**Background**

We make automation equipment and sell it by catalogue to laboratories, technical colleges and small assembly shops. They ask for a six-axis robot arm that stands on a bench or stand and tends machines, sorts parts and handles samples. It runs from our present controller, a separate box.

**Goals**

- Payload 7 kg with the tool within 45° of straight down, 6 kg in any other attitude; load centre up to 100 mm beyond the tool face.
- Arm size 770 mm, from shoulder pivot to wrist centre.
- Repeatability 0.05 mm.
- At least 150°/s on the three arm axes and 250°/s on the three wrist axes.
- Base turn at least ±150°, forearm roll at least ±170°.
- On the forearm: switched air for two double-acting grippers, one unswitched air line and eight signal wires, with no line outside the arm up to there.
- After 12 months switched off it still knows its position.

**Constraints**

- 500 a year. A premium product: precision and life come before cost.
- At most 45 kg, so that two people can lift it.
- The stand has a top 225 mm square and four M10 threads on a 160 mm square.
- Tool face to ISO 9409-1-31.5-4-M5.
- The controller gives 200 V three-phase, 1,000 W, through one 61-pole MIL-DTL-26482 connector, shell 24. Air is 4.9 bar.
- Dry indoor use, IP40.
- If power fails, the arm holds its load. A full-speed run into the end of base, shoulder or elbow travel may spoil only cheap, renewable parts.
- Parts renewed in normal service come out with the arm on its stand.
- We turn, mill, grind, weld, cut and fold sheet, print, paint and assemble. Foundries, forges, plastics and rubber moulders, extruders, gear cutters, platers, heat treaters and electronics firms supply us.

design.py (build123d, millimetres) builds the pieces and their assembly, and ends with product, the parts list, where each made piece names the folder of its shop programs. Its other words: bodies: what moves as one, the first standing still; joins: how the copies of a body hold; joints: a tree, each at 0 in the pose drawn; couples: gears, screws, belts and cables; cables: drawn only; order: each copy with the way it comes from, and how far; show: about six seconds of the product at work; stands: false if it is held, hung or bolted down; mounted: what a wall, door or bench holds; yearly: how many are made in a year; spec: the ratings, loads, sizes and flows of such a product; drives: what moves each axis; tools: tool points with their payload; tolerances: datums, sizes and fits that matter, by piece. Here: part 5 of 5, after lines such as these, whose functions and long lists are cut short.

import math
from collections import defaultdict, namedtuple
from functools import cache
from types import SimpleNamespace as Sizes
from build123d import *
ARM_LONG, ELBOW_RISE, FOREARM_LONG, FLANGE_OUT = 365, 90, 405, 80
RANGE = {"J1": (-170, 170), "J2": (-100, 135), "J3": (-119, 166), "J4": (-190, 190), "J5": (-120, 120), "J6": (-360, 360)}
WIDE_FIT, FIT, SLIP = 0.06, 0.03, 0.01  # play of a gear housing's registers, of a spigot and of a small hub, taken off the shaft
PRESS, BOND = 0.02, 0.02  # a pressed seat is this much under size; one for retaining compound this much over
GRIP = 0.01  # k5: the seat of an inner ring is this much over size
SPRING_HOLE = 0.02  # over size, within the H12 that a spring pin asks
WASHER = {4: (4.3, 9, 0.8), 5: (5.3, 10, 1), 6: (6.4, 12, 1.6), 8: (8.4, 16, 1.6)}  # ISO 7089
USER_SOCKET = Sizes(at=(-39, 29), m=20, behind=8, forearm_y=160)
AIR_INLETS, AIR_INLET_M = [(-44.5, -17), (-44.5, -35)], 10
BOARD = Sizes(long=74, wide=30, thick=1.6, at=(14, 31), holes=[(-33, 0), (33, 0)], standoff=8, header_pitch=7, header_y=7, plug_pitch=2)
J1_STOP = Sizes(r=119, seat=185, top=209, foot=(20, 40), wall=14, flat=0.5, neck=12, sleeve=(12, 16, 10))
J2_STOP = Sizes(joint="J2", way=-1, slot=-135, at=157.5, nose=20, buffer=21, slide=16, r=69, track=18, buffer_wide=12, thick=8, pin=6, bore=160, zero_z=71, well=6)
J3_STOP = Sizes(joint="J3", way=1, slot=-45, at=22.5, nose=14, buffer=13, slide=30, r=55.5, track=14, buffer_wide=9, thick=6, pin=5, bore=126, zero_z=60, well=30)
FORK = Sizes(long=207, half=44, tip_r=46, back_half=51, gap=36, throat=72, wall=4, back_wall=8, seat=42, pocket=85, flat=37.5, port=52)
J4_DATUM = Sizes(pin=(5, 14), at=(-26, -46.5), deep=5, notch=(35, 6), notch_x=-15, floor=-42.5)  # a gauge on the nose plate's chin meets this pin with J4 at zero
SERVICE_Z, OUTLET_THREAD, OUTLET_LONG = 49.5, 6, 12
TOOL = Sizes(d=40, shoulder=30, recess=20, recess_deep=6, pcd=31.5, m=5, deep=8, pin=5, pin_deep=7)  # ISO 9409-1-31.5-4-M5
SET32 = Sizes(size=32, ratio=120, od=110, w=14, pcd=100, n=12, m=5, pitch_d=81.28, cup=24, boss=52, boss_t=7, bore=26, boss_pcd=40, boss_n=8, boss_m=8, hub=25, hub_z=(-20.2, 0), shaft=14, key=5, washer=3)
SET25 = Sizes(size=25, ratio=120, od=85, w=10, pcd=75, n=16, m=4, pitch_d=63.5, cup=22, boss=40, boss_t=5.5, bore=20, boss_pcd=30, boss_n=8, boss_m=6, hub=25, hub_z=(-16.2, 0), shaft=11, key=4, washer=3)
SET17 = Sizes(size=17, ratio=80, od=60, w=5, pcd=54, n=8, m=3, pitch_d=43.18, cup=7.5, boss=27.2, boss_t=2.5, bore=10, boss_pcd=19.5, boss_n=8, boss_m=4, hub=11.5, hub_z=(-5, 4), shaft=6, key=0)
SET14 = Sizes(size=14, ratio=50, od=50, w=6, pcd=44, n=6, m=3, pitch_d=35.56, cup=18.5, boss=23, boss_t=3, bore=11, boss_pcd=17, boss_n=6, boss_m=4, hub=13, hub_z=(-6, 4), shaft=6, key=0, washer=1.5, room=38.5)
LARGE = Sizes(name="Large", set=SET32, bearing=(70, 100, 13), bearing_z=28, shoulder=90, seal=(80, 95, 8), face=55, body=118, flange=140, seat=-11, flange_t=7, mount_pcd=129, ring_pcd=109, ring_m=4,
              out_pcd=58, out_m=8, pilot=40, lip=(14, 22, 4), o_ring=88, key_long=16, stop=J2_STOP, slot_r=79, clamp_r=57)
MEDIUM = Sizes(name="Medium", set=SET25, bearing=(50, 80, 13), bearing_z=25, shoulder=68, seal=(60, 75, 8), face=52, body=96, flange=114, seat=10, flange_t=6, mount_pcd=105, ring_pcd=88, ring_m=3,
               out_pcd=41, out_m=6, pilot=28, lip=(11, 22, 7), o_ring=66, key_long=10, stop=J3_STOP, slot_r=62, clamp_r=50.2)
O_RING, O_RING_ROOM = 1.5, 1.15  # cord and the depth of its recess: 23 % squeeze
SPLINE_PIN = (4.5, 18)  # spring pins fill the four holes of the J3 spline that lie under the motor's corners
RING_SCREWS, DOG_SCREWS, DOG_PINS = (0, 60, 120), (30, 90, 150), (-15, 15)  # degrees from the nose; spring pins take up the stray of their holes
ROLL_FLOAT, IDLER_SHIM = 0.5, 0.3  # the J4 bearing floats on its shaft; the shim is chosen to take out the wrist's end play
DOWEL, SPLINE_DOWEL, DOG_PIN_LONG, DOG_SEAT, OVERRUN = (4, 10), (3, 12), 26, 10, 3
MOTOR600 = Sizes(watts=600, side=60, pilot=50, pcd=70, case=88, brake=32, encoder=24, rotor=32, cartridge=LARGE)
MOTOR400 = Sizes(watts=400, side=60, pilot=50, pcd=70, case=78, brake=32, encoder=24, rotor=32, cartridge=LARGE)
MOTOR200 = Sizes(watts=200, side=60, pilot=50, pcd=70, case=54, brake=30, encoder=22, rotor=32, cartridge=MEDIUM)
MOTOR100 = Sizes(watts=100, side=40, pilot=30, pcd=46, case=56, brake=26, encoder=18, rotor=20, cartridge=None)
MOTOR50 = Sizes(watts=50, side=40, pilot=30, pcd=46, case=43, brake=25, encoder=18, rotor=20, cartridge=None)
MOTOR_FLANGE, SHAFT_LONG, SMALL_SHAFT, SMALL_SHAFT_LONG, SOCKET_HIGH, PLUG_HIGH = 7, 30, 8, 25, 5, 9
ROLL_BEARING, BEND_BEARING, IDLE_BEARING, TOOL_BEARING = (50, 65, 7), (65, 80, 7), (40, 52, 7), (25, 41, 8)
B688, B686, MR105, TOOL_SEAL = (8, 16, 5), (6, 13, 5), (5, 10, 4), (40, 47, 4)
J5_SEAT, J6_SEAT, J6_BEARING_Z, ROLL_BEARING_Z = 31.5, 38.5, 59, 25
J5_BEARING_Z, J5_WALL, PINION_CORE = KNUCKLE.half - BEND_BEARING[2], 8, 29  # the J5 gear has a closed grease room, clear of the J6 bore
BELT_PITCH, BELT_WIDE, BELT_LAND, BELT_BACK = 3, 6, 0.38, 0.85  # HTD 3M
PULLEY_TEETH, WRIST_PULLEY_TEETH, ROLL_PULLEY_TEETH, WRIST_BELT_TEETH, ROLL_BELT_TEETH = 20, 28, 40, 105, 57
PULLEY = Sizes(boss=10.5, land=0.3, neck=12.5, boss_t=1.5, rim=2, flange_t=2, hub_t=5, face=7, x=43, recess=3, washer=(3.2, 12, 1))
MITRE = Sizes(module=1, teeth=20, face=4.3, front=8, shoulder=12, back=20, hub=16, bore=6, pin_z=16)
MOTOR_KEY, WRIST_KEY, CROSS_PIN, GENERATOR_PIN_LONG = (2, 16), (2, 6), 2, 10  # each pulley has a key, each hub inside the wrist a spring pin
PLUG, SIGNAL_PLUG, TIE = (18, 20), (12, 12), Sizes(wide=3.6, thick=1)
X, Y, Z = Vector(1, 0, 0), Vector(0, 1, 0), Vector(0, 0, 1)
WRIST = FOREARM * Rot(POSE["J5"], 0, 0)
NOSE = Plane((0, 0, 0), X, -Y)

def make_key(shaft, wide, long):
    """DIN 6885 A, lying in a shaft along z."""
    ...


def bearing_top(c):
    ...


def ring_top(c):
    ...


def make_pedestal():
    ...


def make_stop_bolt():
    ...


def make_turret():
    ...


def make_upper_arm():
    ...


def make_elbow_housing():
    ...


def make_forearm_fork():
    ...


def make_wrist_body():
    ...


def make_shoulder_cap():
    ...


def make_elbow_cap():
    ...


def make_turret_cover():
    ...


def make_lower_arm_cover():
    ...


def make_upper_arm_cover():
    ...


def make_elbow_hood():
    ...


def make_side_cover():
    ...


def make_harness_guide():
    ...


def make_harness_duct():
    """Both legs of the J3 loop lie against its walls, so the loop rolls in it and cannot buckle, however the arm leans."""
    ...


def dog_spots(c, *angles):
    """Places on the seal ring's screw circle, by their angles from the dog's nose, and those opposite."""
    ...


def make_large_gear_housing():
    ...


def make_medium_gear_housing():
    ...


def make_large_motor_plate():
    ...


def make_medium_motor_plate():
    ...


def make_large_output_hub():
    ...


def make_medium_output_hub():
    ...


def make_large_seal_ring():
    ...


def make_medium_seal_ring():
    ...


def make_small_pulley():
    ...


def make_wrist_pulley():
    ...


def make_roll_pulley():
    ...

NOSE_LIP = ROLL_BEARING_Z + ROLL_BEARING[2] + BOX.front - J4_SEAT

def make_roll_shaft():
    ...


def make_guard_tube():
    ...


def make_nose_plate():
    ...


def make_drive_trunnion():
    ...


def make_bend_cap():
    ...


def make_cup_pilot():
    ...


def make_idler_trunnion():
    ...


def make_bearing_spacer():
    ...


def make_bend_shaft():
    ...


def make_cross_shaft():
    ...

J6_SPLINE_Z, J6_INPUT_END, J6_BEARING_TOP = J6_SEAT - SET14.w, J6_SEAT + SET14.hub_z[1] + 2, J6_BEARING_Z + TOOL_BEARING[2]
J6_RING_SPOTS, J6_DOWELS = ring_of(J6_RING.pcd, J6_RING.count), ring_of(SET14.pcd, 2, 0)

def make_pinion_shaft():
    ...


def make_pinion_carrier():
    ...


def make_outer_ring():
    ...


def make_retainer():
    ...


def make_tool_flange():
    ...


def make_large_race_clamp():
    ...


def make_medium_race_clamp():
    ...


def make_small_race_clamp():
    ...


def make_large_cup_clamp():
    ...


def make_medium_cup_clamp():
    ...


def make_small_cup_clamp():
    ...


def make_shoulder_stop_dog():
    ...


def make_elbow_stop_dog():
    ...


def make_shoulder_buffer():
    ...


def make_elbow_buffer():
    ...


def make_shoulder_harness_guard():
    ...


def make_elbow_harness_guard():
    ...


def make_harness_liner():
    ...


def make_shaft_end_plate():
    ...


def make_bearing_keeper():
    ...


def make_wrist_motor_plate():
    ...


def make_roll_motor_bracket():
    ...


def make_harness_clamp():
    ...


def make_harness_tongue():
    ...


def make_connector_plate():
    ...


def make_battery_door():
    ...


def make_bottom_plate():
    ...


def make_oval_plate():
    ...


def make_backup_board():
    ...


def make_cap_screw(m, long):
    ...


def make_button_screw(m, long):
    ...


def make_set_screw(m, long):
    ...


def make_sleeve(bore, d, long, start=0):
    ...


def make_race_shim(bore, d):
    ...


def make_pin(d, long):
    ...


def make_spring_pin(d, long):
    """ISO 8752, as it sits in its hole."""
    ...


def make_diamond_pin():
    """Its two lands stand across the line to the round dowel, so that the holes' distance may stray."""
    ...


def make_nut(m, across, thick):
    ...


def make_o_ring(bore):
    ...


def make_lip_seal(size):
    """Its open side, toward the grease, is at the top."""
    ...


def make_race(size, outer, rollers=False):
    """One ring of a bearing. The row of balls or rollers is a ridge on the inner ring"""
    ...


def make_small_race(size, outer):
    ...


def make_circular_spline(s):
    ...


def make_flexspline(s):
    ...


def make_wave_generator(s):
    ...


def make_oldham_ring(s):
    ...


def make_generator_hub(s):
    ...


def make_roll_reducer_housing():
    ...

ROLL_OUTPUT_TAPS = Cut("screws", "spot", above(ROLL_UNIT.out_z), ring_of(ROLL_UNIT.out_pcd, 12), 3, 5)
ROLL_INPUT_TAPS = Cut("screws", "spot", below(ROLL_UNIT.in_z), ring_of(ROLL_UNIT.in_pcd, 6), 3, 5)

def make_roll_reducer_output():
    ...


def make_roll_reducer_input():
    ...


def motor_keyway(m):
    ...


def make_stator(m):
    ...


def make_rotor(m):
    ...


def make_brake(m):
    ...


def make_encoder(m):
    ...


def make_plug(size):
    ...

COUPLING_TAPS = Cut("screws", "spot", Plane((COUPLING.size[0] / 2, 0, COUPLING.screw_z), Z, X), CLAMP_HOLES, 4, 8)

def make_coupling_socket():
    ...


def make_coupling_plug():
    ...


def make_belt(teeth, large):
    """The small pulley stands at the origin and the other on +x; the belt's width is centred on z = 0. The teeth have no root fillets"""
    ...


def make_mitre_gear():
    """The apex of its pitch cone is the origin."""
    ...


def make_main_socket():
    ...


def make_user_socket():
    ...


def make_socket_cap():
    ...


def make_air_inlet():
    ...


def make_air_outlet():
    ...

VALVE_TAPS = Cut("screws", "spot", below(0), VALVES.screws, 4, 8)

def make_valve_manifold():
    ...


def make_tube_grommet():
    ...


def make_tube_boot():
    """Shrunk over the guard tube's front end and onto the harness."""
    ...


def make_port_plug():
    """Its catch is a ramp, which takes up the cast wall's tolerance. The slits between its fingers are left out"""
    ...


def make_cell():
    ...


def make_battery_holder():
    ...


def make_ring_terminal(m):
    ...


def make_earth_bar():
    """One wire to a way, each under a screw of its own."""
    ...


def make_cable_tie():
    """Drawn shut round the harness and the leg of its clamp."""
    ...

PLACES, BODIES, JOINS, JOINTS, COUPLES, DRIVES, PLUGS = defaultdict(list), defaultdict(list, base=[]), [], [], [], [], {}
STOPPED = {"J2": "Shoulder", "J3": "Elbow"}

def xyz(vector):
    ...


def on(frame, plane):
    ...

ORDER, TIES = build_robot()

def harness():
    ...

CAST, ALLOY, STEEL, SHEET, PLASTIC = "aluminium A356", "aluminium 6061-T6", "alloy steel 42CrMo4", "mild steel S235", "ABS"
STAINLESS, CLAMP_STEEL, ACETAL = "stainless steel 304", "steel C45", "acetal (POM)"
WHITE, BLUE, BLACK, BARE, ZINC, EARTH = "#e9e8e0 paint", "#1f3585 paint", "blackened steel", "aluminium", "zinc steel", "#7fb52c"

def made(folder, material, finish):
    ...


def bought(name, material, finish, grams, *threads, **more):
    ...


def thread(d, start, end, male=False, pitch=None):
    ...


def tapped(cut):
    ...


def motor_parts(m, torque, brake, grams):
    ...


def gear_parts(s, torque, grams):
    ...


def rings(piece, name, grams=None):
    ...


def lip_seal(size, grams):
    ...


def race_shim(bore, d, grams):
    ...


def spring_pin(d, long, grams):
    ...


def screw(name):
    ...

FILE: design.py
def tolerances():
    """Seats of bearings, the registers that centre each motor on its gear, and the places of pin holes."""
    bands = [("Wrist body", X * (J5_BEARING_Z + 3), BEND_BEARING[1] - PRESS, "JS6"), ("Forearm fork", X * -(FORK.gap + 3), IDLE_BEARING[1] - PRESS, "JS6"),
             ("Nose plate", Z * (NOSE_LIP - 3), ROLL_BEARING[1] - PRESS, "JS6"), ("Tool flange", Z * (J6_BEARING_Z + 3), TOOL_BEARING[0] + GRIP, "js5")]
    pins = [("J6 outer ring", J6_DOWELS, J6_SEAT + 2, SPLINE_DOWEL[0] - PRESS, 0.02), ("Pinion carrier", J6_DOWELS, J6_SPLINE_Z - 1, SPLINE_DOWEL[0] + BOND, 0.02)]
    for c in (LARGE, MEDIUM):
        register = Z * (-c.set.w - 2)
        bands += [(f"{c.name} output hub", Z * (c.bearing_z + 3), c.bearing[0] + GRIP, "js5"), (f"{c.name} gear housing", register, c.set.od, "H6"),
                  (f"{c.name} motor plate", register, c.set.od - SLIP, "js6"), (f"{c.name} motor plate", Z * (2 - SHAFT_LONG), MOTOR400.pilot, "H6")]
        pins += [(piece, dog_spots(c, *DOG_PINS), z, c.stop.pin + SPRING_HOLE, 0.05) for piece, z in (
            (f"{c.name} gear housing", bearing_top(c)), (f"{c.name} seal ring", ring_top(c) - 2), (f"{STOPPED[c.stop.joint]} stop dog", 2))]
    features = defaultdict(list)
    for piece, at, d, band in bands:
        features[piece].append({"at": xyz(at), "d": d, "size": band})
    for piece, spots, z, d, zone in pins:
        features[piece] += [{"at": xyz((x, y, z)), "d": d, "position": zone} for x, y in spots]
    return {piece: {"features": listed} for piece, listed in features.items()}


ROLL_REDUCER = "strain wave reducer, hollow unit 17, 50 to 1, 16 N m, bore 19"
BELT = "timing belt round-tooth 3 mm pitch (HTD 3M), 6 wide, endless, {} long, {} teeth"


def copies(name, piece):
    return [place * piece for place in PLACES[name]]


if __name__ == "__main__":
    assembly = Compound(children=[
        *copies("Pedestal", make_pedestal()),  # Pedestal
        *copies("Turret", make_turret()),  # Turret
        *copies("Upper arm", make_upper_arm()),  # Upper arm
        *copies("Elbow housing", make_elbow_housing()),  # Elbow housing
        *copies("Nose plate", make_nose_plate()),  # Nose plate
        *copies("Forearm fork", make_forearm_fork()),  # Forearm fork
        *copies("Wrist body", make_wrist_body()),  # Wrist body
        *copies("Shoulder cap", make_shoulder_cap()),  # Shoulder cap
        *copies("Elbow cap", make_elbow_cap()),  # Elbow cap
        *copies("Turret cover", make_turret_cover()),  # Turret cover
        *copies("Lower arm cover", make_lower_arm_cover()),  # Lower arm cover
        *copies("Upper arm cover", make_upper_arm_cover()),  # Upper arm cover
        *copies("Elbow hood", make_elbow_hood()),  # Elbow hood
        *copies("Side cover", make_side_cover()),  # Side cover
        *copies("Large gear housing", make_large_gear_housing()),  # Large gear housing
        *copies("Medium gear housing", make_medium_gear_housing()),  # Medium gear housing
        *copies("Large motor plate", make_large_motor_plate()),  # Large motor plate
        *copies("Medium motor plate", make_medium_motor_plate()),  # Medium motor plate
        *copies("Large output hub", make_large_output_hub()),  # Large output hub
        *copies("Medium output hub", make_medium_output_hub()),  # Medium output hub
        *copies("Large seal ring", make_large_seal_ring()),  # Large seal ring
        *copies("Medium seal ring", make_medium_seal_ring()),  # Medium seal ring
        *copies("Large race clamp", make_large_race_clamp()),  # Large race clamp
        *copies("Medium race clamp", make_medium_race_clamp()),  # Medium race clamp
        *copies("Small race clamp", make_small_race_clamp()),  # Small race clamp
        *copies("Large cup clamp", make_large_cup_clamp()),  # Large cup clamp
        *copies("Medium cup clamp", make_medium_cup_clamp()),  # Medium cup clamp
        *copies("Small cup clamp", make_small_cup_clamp()),  # Small cup clamp
        *copies("Shaft end plate", make_shaft_end_plate()),  # Shaft end plate
        *copies("Bearing keeper", make_bearing_keeper()),  # Bearing keeper
        *copies("Wrist motor plate", make_wrist_motor_plate()),  # Wrist motor plate
        *copies("Roll motor bracket", make_roll_motor_bracket()),  # Roll motor bracket
        *copies("Harness clamp", make_harness_clamp()),  # Harness clamp
        *copies("Harness tongue", make_harness_tongue()),  # Harness tongue
        *copies("Connector plate", make_connector_plate()),  # Connector plate
        *copies("Bottom plate", make_bottom_plate()),  # Bottom plate
        *copies("Small pulley", make_small_pulley()),  # Small pulley
        *copies("Roll pulley", make_roll_pulley()),  # Roll pulley
        *copies("Drive trunnion", make_drive_trunnion()),  # Drive trunnion
        *copies("Idler trunnion", make_idler_trunnion()),  # Idler trunnion
        *copies("Bearing spacer", make_bearing_spacer()),  # Bearing spacer
        *copies("Roll shaft", make_roll_shaft()),  # Roll shaft
        *copies("Bend shaft", make_bend_shaft()),  # Bend shaft
        *copies("Cross shaft", make_cross_shaft()),  # Cross shaft
        *copies("Pinion shaft", make_pinion_shaft()),  # Pinion shaft
        *copies("Pinion carrier", make_pinion_carrier()),  # Pinion carrier
        *copies("Tool flange", make_tool_flange()),  # Tool flange
        *copies("Shoulder stop dog", make_shoulder_stop_dog()),  # Shoulder stop dog
        *copies("Elbow stop dog", make_elbow_stop_dog()),  # Elbow stop dog
        *copies("Stop bolt", make_stop_bolt()),  # Stop bolt
        *copies("Shoulder buffer", make_shoulder_buffer()),  # Shoulder buffer
        *copies("Elbow buffer", make_elbow_buffer()),  # Elbow buffer
        *copies("Shoulder harness guard", make_shoulder_harness_guard()),  # Shoulder harness guard
        *copies("Elbow harness guard", make_elbow_harness_guard()),  # Elbow harness guard
        *copies("Harness liner", make_harness_liner()),  # Harness liner
        *copies("Harness guide", make_harness_guide()),  # Harness guide
        *copies("Harness duct", make_harness_duct()),  # Harness duct
        *copies("Battery door", make_battery_door()),  # Battery door
        *copies("Wrist pulley", make_wrist_pulley()),  # Wrist pulley
        *copies("Bend cap", make_bend_cap()),  # Bend cap
        *copies("Cup pilot", make_cup_pilot()),  # Cup pilot
        *copies("J6 outer ring", make_outer_ring()),  # J6 outer ring
        *copies("J6 retainer", make_retainer()),  # J6 retainer
        *copies("Guard tube", make_guard_tube()),  # Guard tube
        *copies("Turret blanking plate", make_oval_plate()),  # Turret blanking plate
        *copies("Hood blanking plate", make_oval_plate()),  # Hood blanking plate
        *copies("Encoder backup board", make_backup_board()),  # Encoder backup board
        *copies("Motor 600 W stator", make_stator(MOTOR600)),  # Motor 600 W stator
        *copies("Motor 600 W rotor", make_rotor(MOTOR600)),  # Motor 600 W rotor
        *copies("Motor 600 W brake", make_brake(MOTOR600)),  # Motor 600 W brake
        *copies("Motor 600 W encoder", make_encoder(MOTOR600)),  # Motor 600 W encoder
        *copies("Motor 400 W stator", make_stator(MOTOR400)),  # Motor 400 W stator
        *copies("Motor 400 W rotor", make_rotor(MOTOR400)),  # Motor 400 W rotor
        *copies("Motor 400 W brake", make_brake(MOTOR400)),  # Motor 400 W brake
        *copies("Motor 400 W encoder", make_encoder(MOTOR400)),  # Motor 400 W encoder
        *copies("Motor 200 W stator", make_stator(MOTOR200)),  # Motor 200 W stator
        *copies("Motor 200 W rotor", make_rotor(MOTOR200)),  # Motor 200 W rotor
        *copies("Motor 200 W brake", make_brake(MOTOR200)),  # Motor 200 W brake
        *copies("Motor 200 W encoder", make_encoder(MOTOR200)),  # Motor 200 W encoder
        *copies("Motor 100 W stator", make_stator(MOTOR100)),  # Motor 100 W stator
        *copies("Motor 100 W rotor", make_rotor(MOTOR100)),  # Motor 100 W rotor
        *copies("Motor 100 W brake", make_brake(MOTOR100)),  # Motor 100 W brake
        *copies("Motor 100 W encoder", make_encoder(MOTOR100)),  # Motor 100 W encoder
        *copies("Motor 50 W stator", make_stator(MOTOR50)),  # Motor 50 W stator
        *copies("Motor 50 W rotor", make_rotor(MOTOR50)),  # Motor 50 W rotor
        *copies("Motor 50 W brake", make_brake(MOTOR50)),  # Motor 50 W brake
        *copies("Motor 50 W encoder", make_encoder(MOTOR50)),  # Motor 50 W encoder
        *copies("Motor plug", make_plug(PLUG)),  # Motor plug
        *copies("Encoder plug", make_plug(SIGNAL_PLUG)),  # Encoder plug
        *copies("Signal plug", make_plug(SIGNAL_PLUG)),  # Signal plug
        *copies("Coupling socket", make_coupling_socket()),  # Coupling socket
        *copies("Coupling plug", make_coupling_plug()),  # Coupling plug
        *copies("Circular spline 32", make_circular_spline(SET32)),  # Circular spline 32
        *copies("Flexspline 32", make_flexspline(SET32)),  # Flexspline 32
        *copies("Wave generator 32", make_wave_generator(SET32)),  # Wave generator 32
        *copies("Oldham ring 32", make_oldham_ring(SET32)),  # Oldham ring 32
        *copies("Generator hub 32", make_generator_hub(SET32)),  # Generator hub 32
        *copies("Circular spline 25", make_circular_spline(SET25)),  # Circular spline 25
        *copies("Flexspline 25", make_flexspline(SET25)),  # Flexspline 25
        *copies("Wave generator 25", make_wave_generator(SET25)),  # Wave generator 25
        *copies("Oldham ring 25", make_oldham_ring(SET25)),  # Oldham ring 25
        *copies("Generator hub 25", make_generator_hub(SET25)),  # Generator hub 25
        *copies("Circular spline 17", make_circular_spline(SET17)),  # Circular spline 17
        *copies("Flexspline 17", make_flexspline(SET17)),  # Flexspline 17
        *copies("Wave generator 17", make_wave_generator(SET17)),  # Wave generator 17
        *copies("Circular spline 14", make_circular_spline(SET14)),  # Circular spline 14
        *copies("Flexspline 14", make_flexspline(SET14)),  # Flexspline 14
        *copies("Wave generator 14", make_wave_generator(SET14)),  # Wave generator 14
        *copies("Roll reducer housing", make_roll_reducer_housing()),  # Roll reducer housing
        *copies("Roll reducer input", make_roll_reducer_input()),  # Roll reducer input
        *copies("Roll reducer output", make_roll_reducer_output()),  # Roll reducer output
        *copies("Large crossed roller bearing outer ring", make_race(LARGE.bearing, outer=True, rollers=True)),  # Large crossed roller bearing outer ring
        *copies("Large crossed roller bearing inner ring", make_race(LARGE.bearing, outer=False, rollers=True)),  # Large crossed roller bearing inner ring
        *copies("Medium crossed roller bearing outer ring", make_race(MEDIUM.bearing, outer=True, rollers=True)),  # Medium crossed roller bearing outer ring
        *copies("Medium crossed roller bearing inner ring", make_race(MEDIUM.bearing, outer=False, rollers=True)),  # Medium crossed roller bearing inner ring
        *copies("Small crossed roller bearing outer ring", make_race(TOOL_BEARING, outer=True, rollers=True)),  # Small crossed roller bearing outer ring
        *copies("Small crossed roller bearing inner ring", make_race(TOOL_BEARING, outer=False, rollers=True)),  # Small crossed roller bearing inner ring
        *copies("Roll bearing outer ring", make_race(ROLL_BEARING, outer=True)),  # Roll bearing outer ring
        *copies("Roll bearing inner ring", make_race(ROLL_BEARING, outer=False)),  # Roll bearing inner ring
        *copies("Bend bearing outer ring", make_race(BEND_BEARING, outer=True)),  # Bend bearing outer ring
        *copies("Bend bearing inner ring", make_race(BEND_BEARING, outer=False)),  # Bend bearing inner ring
        *copies("Idler bearing outer ring", make_race(IDLE_BEARING, outer=True)),  # Idler bearing outer ring
        *copies("Idler bearing inner ring", make_race(IDLE_BEARING, outer=False)),  # Idler bearing inner ring
        *copies("Bearing 688 outer ring", make_small_race(B688, outer=True)),  # Bearing 688 outer ring
        *copies("Bearing 688 inner ring", make_small_race(B688, outer=False)),  # Bearing 688 inner ring
        *copies("Bearing 686 outer ring", make_small_race(B686, outer=True)),  # Bearing 686 outer ring
        *copies("Bearing 686 inner ring", make_small_race(B686, outer=False)),  # Bearing 686 inner ring
        *copies("Bearing MR105 outer ring", make_small_race(MR105, outer=True)),  # Bearing MR105 outer ring
        *copies("Bearing MR105 inner ring", make_small_race(MR105, outer=False)),  # Bearing MR105 inner ring
        *copies("Large race shim", make_race_shim(LARGE.bearing[0], LARGE.seal[0])),  # Large race shim
        *copies("Medium race shim", make_race_shim(MEDIUM.bearing[0], MEDIUM.seal[0])),  # Medium race shim
        *copies("Small race shim", make_race_shim(TOOL_BEARING[0], TOOL.shoulder)),  # Small race shim
        *copies("Large motor seal", make_lip_seal(LARGE.lip)),  # Large motor seal
        *copies("Large output seal", make_lip_seal(LARGE.seal)),  # Large output seal
        *copies("Large O-ring", make_o_ring(LARGE.o_ring)),  # Large O-ring
        *copies("Large key", make_key(*motor_keyway(MOTOR400)[1:])),  # Large key
        *copies("Medium motor seal", make_lip_seal(MEDIUM.lip)),  # Medium motor seal
        *copies("Medium output seal", make_lip_seal(MEDIUM.seal)),  # Medium output seal
        *copies("Medium O-ring", make_o_ring(MEDIUM.o_ring)),  # Medium O-ring
        *copies("Medium key", make_key(*motor_keyway(MOTOR200)[1:])),  # Medium key
        *copies("Motor key", make_key(SMALL_SHAFT, *MOTOR_KEY)),  # Motor key
        *copies("Wrist key", make_key(SMALL_SHAFT, *WRIST_KEY)),  # Wrist key
        *copies("Pulley washer", make_sleeve(*PULLEY.washer)),  # Pulley washer
        *copies("Spring pin 2x10", make_spring_pin(CROSS_PIN, GENERATOR_PIN_LONG)),  # Spring pin 2x10
        *copies("Spring pin 2x16", make_spring_pin(CROSS_PIN, MITRE.hub)),  # Spring pin 2x16
        *copies("Flange seal", make_lip_seal(TOOL_SEAL)),  # Flange seal
        *copies("Roll belt", make_belt(ROLL_BELT_TEETH, ROLL_PULLEY_TEETH)),  # Roll belt
        *copies("Wrist belt", make_belt(WRIST_BELT_TEETH, WRIST_PULLEY_TEETH)),  # Wrist belt
        *copies("Shim ring", make_sleeve(B686[0] + 0.05, 8, 1)),  # Shim ring
        *copies("Dowel 4x10", make_pin(*DOWEL)),  # Dowel 4x10
        *copies("Dowel 5x14", make_pin(*J4_DATUM.pin)),  # Dowel 5x14
        *copies("Dowel 3x12", make_pin(*SPLINE_DOWEL)),  # Dowel 3x12
        *copies("Diamond pin 3x12", make_diamond_pin()),  # Diamond pin 3x12
        *copies("Large dog pin", make_spring_pin(J2_STOP.pin, DOG_PIN_LONG)),  # Large dog pin
        *copies("Medium dog pin", make_spring_pin(J3_STOP.pin, DOG_PIN_LONG)),  # Medium dog pin
        *copies("Spline pin", make_spring_pin(*SPLINE_PIN)),  # Spline pin
        *copies("Washer M4", make_sleeve(*WASHER[4])),  # Washer M4
        *copies("Washer M5", make_sleeve(*WASHER[5])),  # Washer M5
        *copies("Washer M6", make_sleeve(*WASHER[6])),  # Washer M6
        *copies("Washer M8", make_sleeve(*WASHER[8])),  # Washer M8
        *copies("Stop sleeve", make_sleeve(J1_STOP.sleeve[0] - 0.2, *J1_STOP.sleeve[1:])),  # Stop sleeve
        *copies("Tube boot", make_tube_boot()),  # Tube boot
        *copies("Backup cell", make_cell()),  # Backup cell
        *copies("Idler shim", make_sleeve(47, IDLE_BEARING[1] - 0.1, IDLER_SHIM)),  # Idler shim
        *copies("Earth bar", make_earth_bar()),  # Earth bar
        *copies("Bond terminal", make_ring_terminal(5)),  # Bond terminal
        *copies("Earth stud", make_pin(4, 10)),  # Earth stud
        *copies("Earth nut", make_nut(4, 7, 3.2)),  # Earth nut
        *copies("Socket nut", make_nut(USER_SOCKET.m, 24, 3)),  # Socket nut
        *copies("Air inlet nut", make_nut(AIR_INLET_M, 13, 3)),  # Air inlet nut
        *copies("Standoff", make_sleeve(3, 4.2, BOARD.standoff)),  # Standoff
        *copies("Insert", make_sleeve(4, 5, 6, start=-6)),  # Insert
        *copies("Mitre gear", make_mitre_gear()),  # Mitre gear
        *copies("Main socket", make_main_socket()),  # Main socket
        *copies("User socket", make_user_socket()),  # User socket
        *copies("Socket cap", make_socket_cap()),  # Socket cap
        *copies("Air inlet", make_air_inlet()),  # Air inlet
        *copies("Air outlet", make_air_outlet()),  # Air outlet
        *copies("Valve manifold", make_valve_manifold()),  # Valve manifold
        *copies("Port plug", make_port_plug()),  # Port plug
        *copies("Tube grommet", make_tube_grommet()),  # Tube grommet
        *copies("Battery holder", make_battery_holder()),  # Battery holder
        *copies("Cable tie", make_cable_tie()),  # Cable tie
        *copies("Button screw M3x6, nylon patch", make_button_screw(3, 6)),  # Button screw M3x6, nylon patch
        *copies("Button screw M3x8, nylon patch", make_button_screw(3, 8)),  # Button screw M3x8, nylon patch
        *copies("Button screw M4x8, nylon patch", make_button_screw(4, 8)),  # Button screw M4x8, nylon patch
        *copies("Button screw M4x12, nylon patch", make_button_screw(4, 12)),  # Button screw M4x12, nylon patch
        *copies("Button screw M5x8, nylon patch", make_button_screw(5, 8)),  # Button screw M5x8, nylon patch
        *copies("Button screw M5x10, nylon patch", make_button_screw(5, 10)),  # Button screw M5x10, nylon patch
        *copies("Cap screw M3x6, thread lock", make_cap_screw(3, 6)),  # Cap screw M3x6, thread lock
        *copies("Cap screw M3x8, thread lock", make_cap_screw(3, 8)),  # Cap screw M3x8, thread lock
        *copies("Cap screw M3x10, thread lock", make_cap_screw(3, 10)),  # Cap screw M3x10, thread lock
        *copies("Cap screw M3x10, stainless, thread lock", make_cap_screw(3, 10)),  # Cap screw M3x10, stainless, thread lock
        *copies("Cap screw M3x12, thread lock", make_cap_screw(3, 12)),  # Cap screw M3x12, thread lock
        *copies("Cap screw M3x16, thread lock", make_cap_screw(3, 16)),  # Cap screw M3x16, thread lock
        *copies("Cap screw M3x20, thread lock", make_cap_screw(3, 20)),  # Cap screw M3x20, thread lock
        *copies("Cap screw M3x30, thread lock", make_cap_screw(3, 30)),  # Cap screw M3x30, thread lock
        *copies("Cap screw M4x10, thread lock", make_cap_screw(4, 10)),  # Cap screw M4x10, thread lock
        *copies("Cap screw M4x12, thread lock", make_cap_screw(4, 12)),  # Cap screw M4x12, thread lock
        *copies("Cap screw M4x16, captive washer, thread lock", make_cap_screw(4, 16)),  # Cap screw M4x16, captive washer, thread lock
        *copies("Cap screw M4x16, thread lock", make_cap_screw(4, 16)),  # Cap screw M4x16, thread lock
        *copies("Cap screw M4x20, thread lock", make_cap_screw(4, 20)),  # Cap screw M4x20, thread lock
        *copies("Cap screw M4x25, thread lock", make_cap_screw(4, 25)),  # Cap screw M4x25, thread lock
        *copies("Cap screw M5x14, captive washer, thread lock", make_cap_screw(5, 14)),  # Cap screw M5x14, captive washer, thread lock
        *copies("Cap screw M5x16, thread lock", make_cap_screw(5, 16)),  # Cap screw M5x16, thread lock
        *copies("Cap screw M5x20, thread lock", make_cap_screw(5, 20)),  # Cap screw M5x20, thread lock
        *copies("Cap screw M5x30, thread lock", make_cap_screw(5, 30)),  # Cap screw M5x30, thread lock
        *copies("Cap screw M6x20, thread lock", make_cap_screw(6, 20)),  # Cap screw M6x20, thread lock
        *copies("Cap screw M8x25, thread lock", make_cap_screw(8, 25)),  # Cap screw M8x25, thread lock
        *copies("Cap screw M8x35, thread lock", make_cap_screw(8, 35)),  # Cap screw M8x35, thread lock
        *copies("Set screw M3x6, thread lock", make_set_screw(3, 6)),  # Set screw M3x6, thread lock
        *copies("Set screw M6x12, thread lock", make_set_screw(6, 12)),  # Set screw M6x12, thread lock
    ])

product = {
    "name": "Six-axis industrial robot arm, 7 kg",
    "yearly": 500,
    "pieces": {
        "Pedestal": made("pedestal", CAST, BLUE),
        "Turret": made("turret", CAST, WHITE),
        "Upper arm": made("upper_arm", CAST, WHITE),
        "Elbow housing": made("elbow_housing", CAST, WHITE),
        "Nose plate": made("nose_plate", ALLOY, WHITE),
        "Forearm fork": made("forearm_fork", CAST, WHITE),
        "Wrist body": made("wrist_body", CAST, WHITE),
        "Shoulder cap": made("shoulder_cap", PLASTIC, WHITE),
        "Elbow cap": made("elbow_cap", PLASTIC, WHITE),
        "Turret cover": made("turret_cover", PLASTIC, WHITE),
        "Lower arm cover": made("lower_arm_cover", PLASTIC, WHITE),
        "Upper arm cover": made("upper_arm_cover", PLASTIC, WHITE),
        "Elbow hood": made("elbow_hood", PLASTIC, WHITE),
        "Side cover": made("side_cover", PLASTIC, WHITE),
        "Large gear housing": made("large_gear_housing", STEEL, BLACK),
        "Medium gear housing": made("medium_gear_housing", STEEL, BLACK),
        "Large motor plate": made("large_motor_plate", ALLOY, BARE),
        "Medium motor plate": made("medium_motor_plate", ALLOY, BARE),
        "Large output hub": made("large_output_hub", STEEL, BLACK),
        "Medium output hub": made("medium_output_hub", STEEL, BLACK),
        "Large seal ring": made("large_seal_ring", STEEL, BLACK),
        "Medium seal ring": made("medium_seal_ring", STEEL, BLACK),
        "Large race clamp": made("large_race_clamp", CLAMP_STEEL, BLACK),
        "Medium race clamp": made("medium_race_clamp", CLAMP_STEEL, BLACK),
        "Small race clamp": made("small_race_clamp", CLAMP_STEEL, BLACK),
        "Large cup clamp": made("large_cup_clamp", SHEET, BLACK),
        "Medium cup clamp": made("medium_cup_clamp", SHEET, BLACK),
        "Small cup clamp": made("small_cup_clamp", SHEET, BLACK),
        "Shaft end plate": made("shaft_end_plate", SHEET, ZINC),
        "Bearing keeper": made("bearing_keeper", SHEET, ZINC),
        "Wrist motor plate": made("wrist_motor_plate", ALLOY, BARE),
        "Roll motor bracket": made("roll_motor_bracket", "aluminium 3003-H14", BARE),
        "Harness clamp": made("harness_clamp", SHEET, ZINC),
        "Harness tongue": made("harness_tongue", SHEET, ZINC),
        "Connector plate": made("connector_plate", SHEET, ZINC),
        "Bottom plate": made("bottom_plate", SHEET, ZINC),
        "Small pulley": made("small_pulley", ALLOY, BARE),
        "Roll pulley": made("roll_pulley", ALLOY, BARE),
        "Drive trunnion": made("drive_trunnion", ALLOY, BARE),
        "Idler trunnion": made("idler_trunnion", ALLOY, BARE),
        "Bearing spacer": made("bearing_spacer", ALLOY, BARE),
        "Roll shaft": made("roll_shaft", STEEL, BLACK),
        "Bend shaft": made("bend_shaft", STEEL, BLACK),
        "Cross shaft": made("cross_shaft", STEEL, BLACK),
        "Pinion shaft": made("pinion_shaft", STEEL, BLACK),
        "Pinion carrier": made("pinion_carrier", STEEL, BLACK),
        "Tool flange": made("tool_flange", STEEL, BLACK),
        "Shoulder stop dog": made("shoulder_stop_dog", "wear steel 450 HB", BLACK),
        "Elbow stop dog": made("elbow_stop_dog", "wear steel 450 HB", BLACK),
        "Stop bolt": made("stop_bolt", STEEL, BLACK),
        "Shoulder buffer": made("shoulder_buffer", ACETAL, "black plastic"),
        "Elbow buffer": made("elbow_buffer", ACETAL, "black plastic"),
        "Shoulder harness guard": made("shoulder_harness_guard", STAINLESS, "stainless steel"),
        "Elbow harness guard": made("elbow_harness_guard", STAINLESS, "stainless steel"),
        "Harness liner": made("harness_liner", ACETAL, "white plastic"),
        "Harness guide": made("harness_guide", ACETAL, "white plastic"),
        "Harness duct": made("harness_duct", "PA12", "white plastic"),
        "Battery door": made("battery_door", SHEET, ZINC),
        "Wrist pulley": made("wrist_pulley", ALLOY, BARE),
        "Bend cap": made("bend_cap", ALLOY, BARE),
        "Cup pilot": made("cup_pilot", STEEL, BLACK),
        "J6 outer ring": made("outer_ring", STEEL, BLACK),
        "J6 retainer": made("retainer", STEEL, BLACK),
        "Guard tube": made("guard_tube", STAINLESS, "stainless steel"),
        "Turret blanking plate": made("oval_plate", "aluminium 5052-H32", "#55575b paint"),
        "Hood blanking plate": made("oval_plate", "aluminium 5052-H32", "#a5a8ac paint"),
        "Encoder backup board": made("backup_board", "FR4", "green plastic"),
        **motor_parts(MOTOR600, 1.91, 2, (1090, 460, 380, 70)),
        **motor_parts(MOTOR400, 1.27, 1.5, (900, 380, 350, 70)),
        **motor_parts(MOTOR200, 0.64, 1.3, (640, 260, 330, 70)),
        **motor_parts(MOTOR100, 0.32, 0.32, (330, 110, 170, 40)),
        **motor_parts(MOTOR50, 0.16, 0.32, (240, 80, 170, 40)),
        "Motor plug": bought("latching plug, keyed, 6 poles for phases, earth and brake, 250 V 10 A", "PBT-GF30", "black plastic", 8),
        "Encoder plug": bought("screened latching plug, keyed, 6 poles and a shell crimped on the screens, 60 V 1 A", "PBT-GF30", "black plastic", 4),
        "Signal plug": bought("latching plug, keyed, 10 poles, 60 V 2 A", "PBT-GF30", "black plastic", 3),
        "Coupling socket": bought("hybrid socket, keyed, 43 poles 250 V 3 A and two 4 mm air lines, with brass inserts", "PBT-GF30", "black plastic", 18, *tapped(COUPLING_TAPS)),
        "Coupling plug": bought("hybrid latching plug, keyed, 43 poles 250 V 3 A and two 4 mm air lines", "PBT-GF30", "black plastic", 12),
        **gear_parts(SET32, 178, (445, 178, 198, 10, 59)),
        **gear_parts(SET25, 67, (210, 84, 61, 10, 55)),
        **gear_parts(SET17, 15, (50, 20, 30)),
        **gear_parts(SET14, 5.4, (45, 18, 27)),
        "Roll reducer housing": bought(ROLL_REDUCER, "steel", "ground steel", 680),
        "Roll reducer output": bought(ROLL_REDUCER, "steel", "ground steel", 200, *tapped(ROLL_OUTPUT_TAPS)),
        "Roll reducer input": bought(ROLL_REDUCER, "steel", "ground steel", 120, *tapped(ROLL_INPUT_TAPS)),
        **rings("Large crossed roller bearing", "crossed roller bearing 70 x 100 x 13, split outer ring, 27.7 kN", (200, 150)),
        **rings("Medium crossed roller bearing", "crossed roller bearing 50 x 80 x 13, split outer ring, 20.9 kN", (157, 113)),
        **rings("Small crossed roller bearing", "crossed roller bearing 25 x 41 x 8, split outer ring, 3.83 kN", (29, 20)),
        **rings("Roll bearing", "thin section ball bearing 6810, 50 x 65 x 7, sealed, 6.1 kN", (24, 27)),
        **rings("Bend bearing", "thin section ball bearing 65 x 80 x 7, sealed, 6.5 kN", (30, 35)),
        **rings("Idler bearing", "thin section ball bearing 6808, 40 x 52 x 7, sealed, 3.4 kN", (16, 17)),
        **rings("Bearing 688", "BEARING 688"),
        **rings("Bearing 686", "BEARING 686"),
        **rings("Bearing MR105", "miniature ball bearing MR105, 5 x 10 x 4, shielded, 0.43 kN", (0.9, 0.4)),
        "Large race shim": race_shim(LARGE.bearing[0], LARGE.seal[0], 2.1),
        "Medium race shim": race_shim(MEDIUM.bearing[0], MEDIUM.seal[0], 1.5),
        "Small race shim": race_shim(TOOL_BEARING[0], TOOL.shoulder, 0.4),
        "Large motor seal": lip_seal(LARGE.lip, 2.5),
        "Medium motor seal": lip_seal(MEDIUM.lip, 4),
        "Large output seal": lip_seal(LARGE.seal, 30),
        "Medium output seal": lip_seal(MEDIUM.seal, 23),
        "Flange seal": lip_seal(TOOL_SEAL, 4),
        "Large O-ring": {"bought": f"ORING {LARGE.o_ring}x{O_RING}"},
        "Medium O-ring": {"bought": f"ORING {MEDIUM.o_ring}x{O_RING}"},
        "Large key": bought("parallel key 5 x 5 x 16, DIN 6885 form A", "steel C45", "bright steel", 2.9),
        "Medium key": bought("parallel key 4 x 4 x 10, DIN 6885 form A", "steel C45", "bright steel", 1.2),
        "Motor key": bought("parallel key 2 x 2 x 16, DIN 6885 form A", "steel C45", "bright steel", 0.5),
        "Wrist key": bought("parallel key 2 x 2 x 6, DIN 6885 form A", "steel C45", "bright steel", 0.2),
        "Pulley washer": bought("wide washer 3.2 x 12 x 1, steel", "steel", ZINC, 0.8),
        "Spring pin 2x10": spring_pin(CROSS_PIN, GENERATOR_PIN_LONG, 0.15),
        "Spring pin 2x16": spring_pin(CROSS_PIN, MITRE.hub, 0.25),
        "Roll belt": bought(BELT.format(BELT_PITCH * ROLL_BELT_TEETH, ROLL_BELT_TEETH), "rubber", "black rubber", 2.5, flexible=True),
        "Wrist belt": bought(BELT.format(BELT_PITCH * WRIST_BELT_TEETH, WRIST_BELT_TEETH), "rubber", "black rubber", 4.5, flexible=True),
        "Mitre gear": bought("mitre bevel gear, module 1, 20 teeth, bore 6, cross-drilled hub, case-hardened and lapped", "case-hardening steel 16MnCr5", BLACK, 18),
        "Shim ring": bought("shim ring 6 x 8, steel, from a set of 0.7 to 1.3", "steel", "bright steel", 0.2),
        "Idler shim": bought("shim ring 47 x 52, steel, from a set of 0.1 to 0.6", "steel", "bright steel", 0.9),
        "Dowel 4x10": {"bought": "ISO2338 4x10"},
        "Dowel 5x14": {"bought": "ISO2338 5x14"},
        "Dowel 3x12": {"bought": "ISO2338 3x12"},
        "Diamond pin 3x12": bought("locating pin 3 x 12, hardened, with diamond head and press foot", "steel", "ground steel", 0.5),
        "Large dog pin": spring_pin(J2_STOP.pin, DOG_PIN_LONG, 3.6),
        "Medium dog pin": spring_pin(J3_STOP.pin, DOG_PIN_LONG, 2.5),
        "Spline pin": spring_pin(*SPLINE_PIN, 1.5),
        "Washer M4": {"bought": "ISO7089 M4"},
        "Washer M5": {"bought": "ISO7089 M5"},
        "Washer M6": {"bought": "ISO7089 M6"},
        "Washer M8": {"bought": "ISO7089 M8"},
        "Stop sleeve": bought("urethane buffer bush 12 x 16 x 10, 90 Shore A", "TPU", "#c8892b plastic", 1),
        "Main socket": bought("circular connector MIL-DTL-26482 24-61, square flange, 61 crimp contacts, 600 V 7.5 A", "aluminium", "#4b5040 paint", 90),
        "User socket": bought("circular connector M20 x 1, 10 pins, panel, 60 V 2 A", "brass", "nickel", 30,
                              thread(USER_SOCKET.m, Z * 0, Z * -USER_SOCKET.behind, True), thread(USER_SOCKET.m, Z * 3, Z * 16, True)),
        "Socket nut": bought("thin panel nut M20x1, hexagon 24, 3 thick, brass", "brass", "nickel", 5, thread(USER_SOCKET.m, Z * 0, Z * 3)),
        "Socket cap": bought("screw-on dust cap M20 x 1", "PP", "#c8101e plastic", 4, thread(USER_SOCKET.m, Z * 0, Z * 10)),
        "Air inlet": bought("push-in bulkhead union M10 x 1, 4 mm tube, 10 bar", "brass", "nickel", 18, thread(AIR_INLET_M, Z * 0, Z * -16, True, 1)),
        "Air inlet nut": bought("thin panel nut M10x1, hexagon 13, 3 thick, brass", "brass", "nickel", 2, thread(AIR_INLET_M, Z * 0, Z * 3, False, 1)),
        "Air outlet": bought("bulkhead air port M6, M5 port outside and barb for 4 mm tube inside, 10 bar", "brass", "nickel", 2.5, thread(6, Z * 0, Z * -OUTLET_THREAD, True), thread(5, Z * 5, Z * 1)),
        "Valve manifold": bought("manifold with three double solenoid valves, 24 V 0.5 W, 7 bar", "aluminium", "#d9d9d4 plastic", 90, *tapped(VALVE_TAPS)),
        "Tube grommet": bought("rubber edge grommet for 18 mm tube", "rubber", "black rubber", 0.6),
        "Tube boot": bought("heat-shrink sleeve 24 to 8, adhesive lined, 9 long", "rubber", "black rubber", 1),
        "Port plug": bought("hole plug 50 mm, flat head 55, panel 2.5 to 4.5", "PA6", "#e9e8e0 plastic", 4),
        "Battery holder": bought("battery holder 2 x AA, common minus and a plus lead for each cell", "PP", "black plastic", 10),
        "Backup cell": bought("primary cell AA, lithium thionyl chloride, 3.6 V 2.4 Ah, for encoder backup", "steel", "#5b3a8c plastic", 18),
        "Earth stud": {"bought": "STUD M4x10"},
        "Earth bar": bought("earth terminal bar, brass, 10 screw ways for 0.2 to 2.5 mm2, two M4 fixing holes", "brass", "nickel", 30),
        "Bond terminal": bought("ring terminal M5, 1.5 mm2", "copper", "tin", 1),
        "Earth nut": {"bought": "ISO4032 M4"},
        "Standoff": {"bought": "STANDOFF M3x8"},
        "Insert": {"bought": "INSERT M4x6"},
        "Cable tie": bought("cable tie 3.6 x 200, nylon, 180 N", "pa66", "black plastic", 1, flexible=True),
        **{name: screw(name) for name in PLACES if " screw " in name},
    },
    "bodies": dict(BODIES),
    "joins": JOINS,
    "joints": sorted(JOINTS, key=lambda joint: (joint["name"] not in RANGE, joint["name"])),
    "couples": sorted(COUPLES, key=lambda couple: ("belt" in couple, "unit" not in couple)),
    "drives": DRIVES,

    "tools": [{"on": "Tool flange-1", "at": xyz(on(WRIST, NOSE).offset(FLANGE_OUT).origin), "payload_kg": 7}],  # 6 kg with the tool over 45 degrees from plumb
    # The controller stands apart; it has the mains fuse and a trip for each rail, and feeds all but the backup rail through the main socket.
    # Motor rails: six drives on a 320 V bus, 200 V three-phase. Rated / peak: J1 2.6 / 8 A; J2 4 / 8 A; J3 1.5 / 4.5 A; J4 0.9 / 2.7 A; J5, J6 0.6 / 1.8 A.
    # Brake rail: 24 V, 1.8 A, one output for each brake. Encoder rail: 5 V, 0.6 A, and a serial pair to each drive.
    # Motor plug: three phases and earth of 0.5 mm2 (J4 to J6: 0.2), and the brake's pair of 0.2. Encoder plug: screened pairs of 0.08 for data, 5 V and backup.
    # Main socket, one wire to each of 61 contacts: 24 phases (J1 and J2 have two wires a phase, crimped together in their plugs), 3 earth, 12 brake, 12 data (reduced barrels), 5 V, 0 V, screen, 7 valve.
    # Earth bar, one wire to each of 10 ways: 3 x 0.5 from the main socket, the six motors' cores, which earth turret, elbow and forearm, and 1.5 to the pedestal's deck.
    # The upper arm is bonded from the J2 motor plate. The coupling carries 2 x (12 + screen) for J5 and J6, 7 for the valves and 10 for the user.
    # The backup board takes 5 V, 0 V and screen from the main socket, and hands them and the backup rail to each encoder on a five-pole plug.
    # Backup rail: 3.6 V, 0.3 mA from two cells, each behind a fuse and a diode on that board.
    # Valve rail: 24 V, 0.13 A from six outputs, through the valve cable. User cable: ten cores from socket to socket.
    # The stop button is on the controller's pendant: the drives brake at peak torque (category 1), then two channels cut the motor and brake rails, and the brakes close.
    # Without mains the drives short the windings, which brake together with the springs.
    "cables": harness(),
    "order": ORDER,
    "show": [
        {"move": {"J1": -60, "J2": 66, "J3": -26, "J5": 5}, "seconds": 1.3},
        {"move": {"J2": 80, "J3": -28, "J5": -7, "J6": -90}, "seconds": 0.7},
        {"move": {"J1": 20, "J2": 25, "J3": -60, "J4": 130, "J5": -100, "J6": 0}, "seconds": 1.2},
        {"move": {"J1": 115, "J2": 66, "J3": -26, "J4": 0, "J5": 5, "J6": 180}, "seconds": 1.2},
        {"move": {"J2": 80, "J3": -28, "J5": -7, "J6": 280}, "seconds": 0.7},
        {"move": {"J1": 0, "J2": 0, "J3": 0, "J5": 0, "J6": 0}, "seconds": 1.4},
    ],
    "tolerances": tolerances(),
    "stands": False,
    "mounted": ["Pedestal-1"],
    "spec": {"grams": 36000, "volts": 200, "watts": 1000, "ip": 40, "mates": [["Tool flange-1", "PCD 31.5"], ["Pedestal-1", "holes 160"]],
             "flows": [{"of": "air", "bar": 4.9, "in": xyz((PLACES["Air inlet"][1] * Pos(0, 0, 13)).position), "out": xyz((PLACES["Air outlet"][-1] * Pos(0, 0, 2)).position), "bore": 2}]},
}
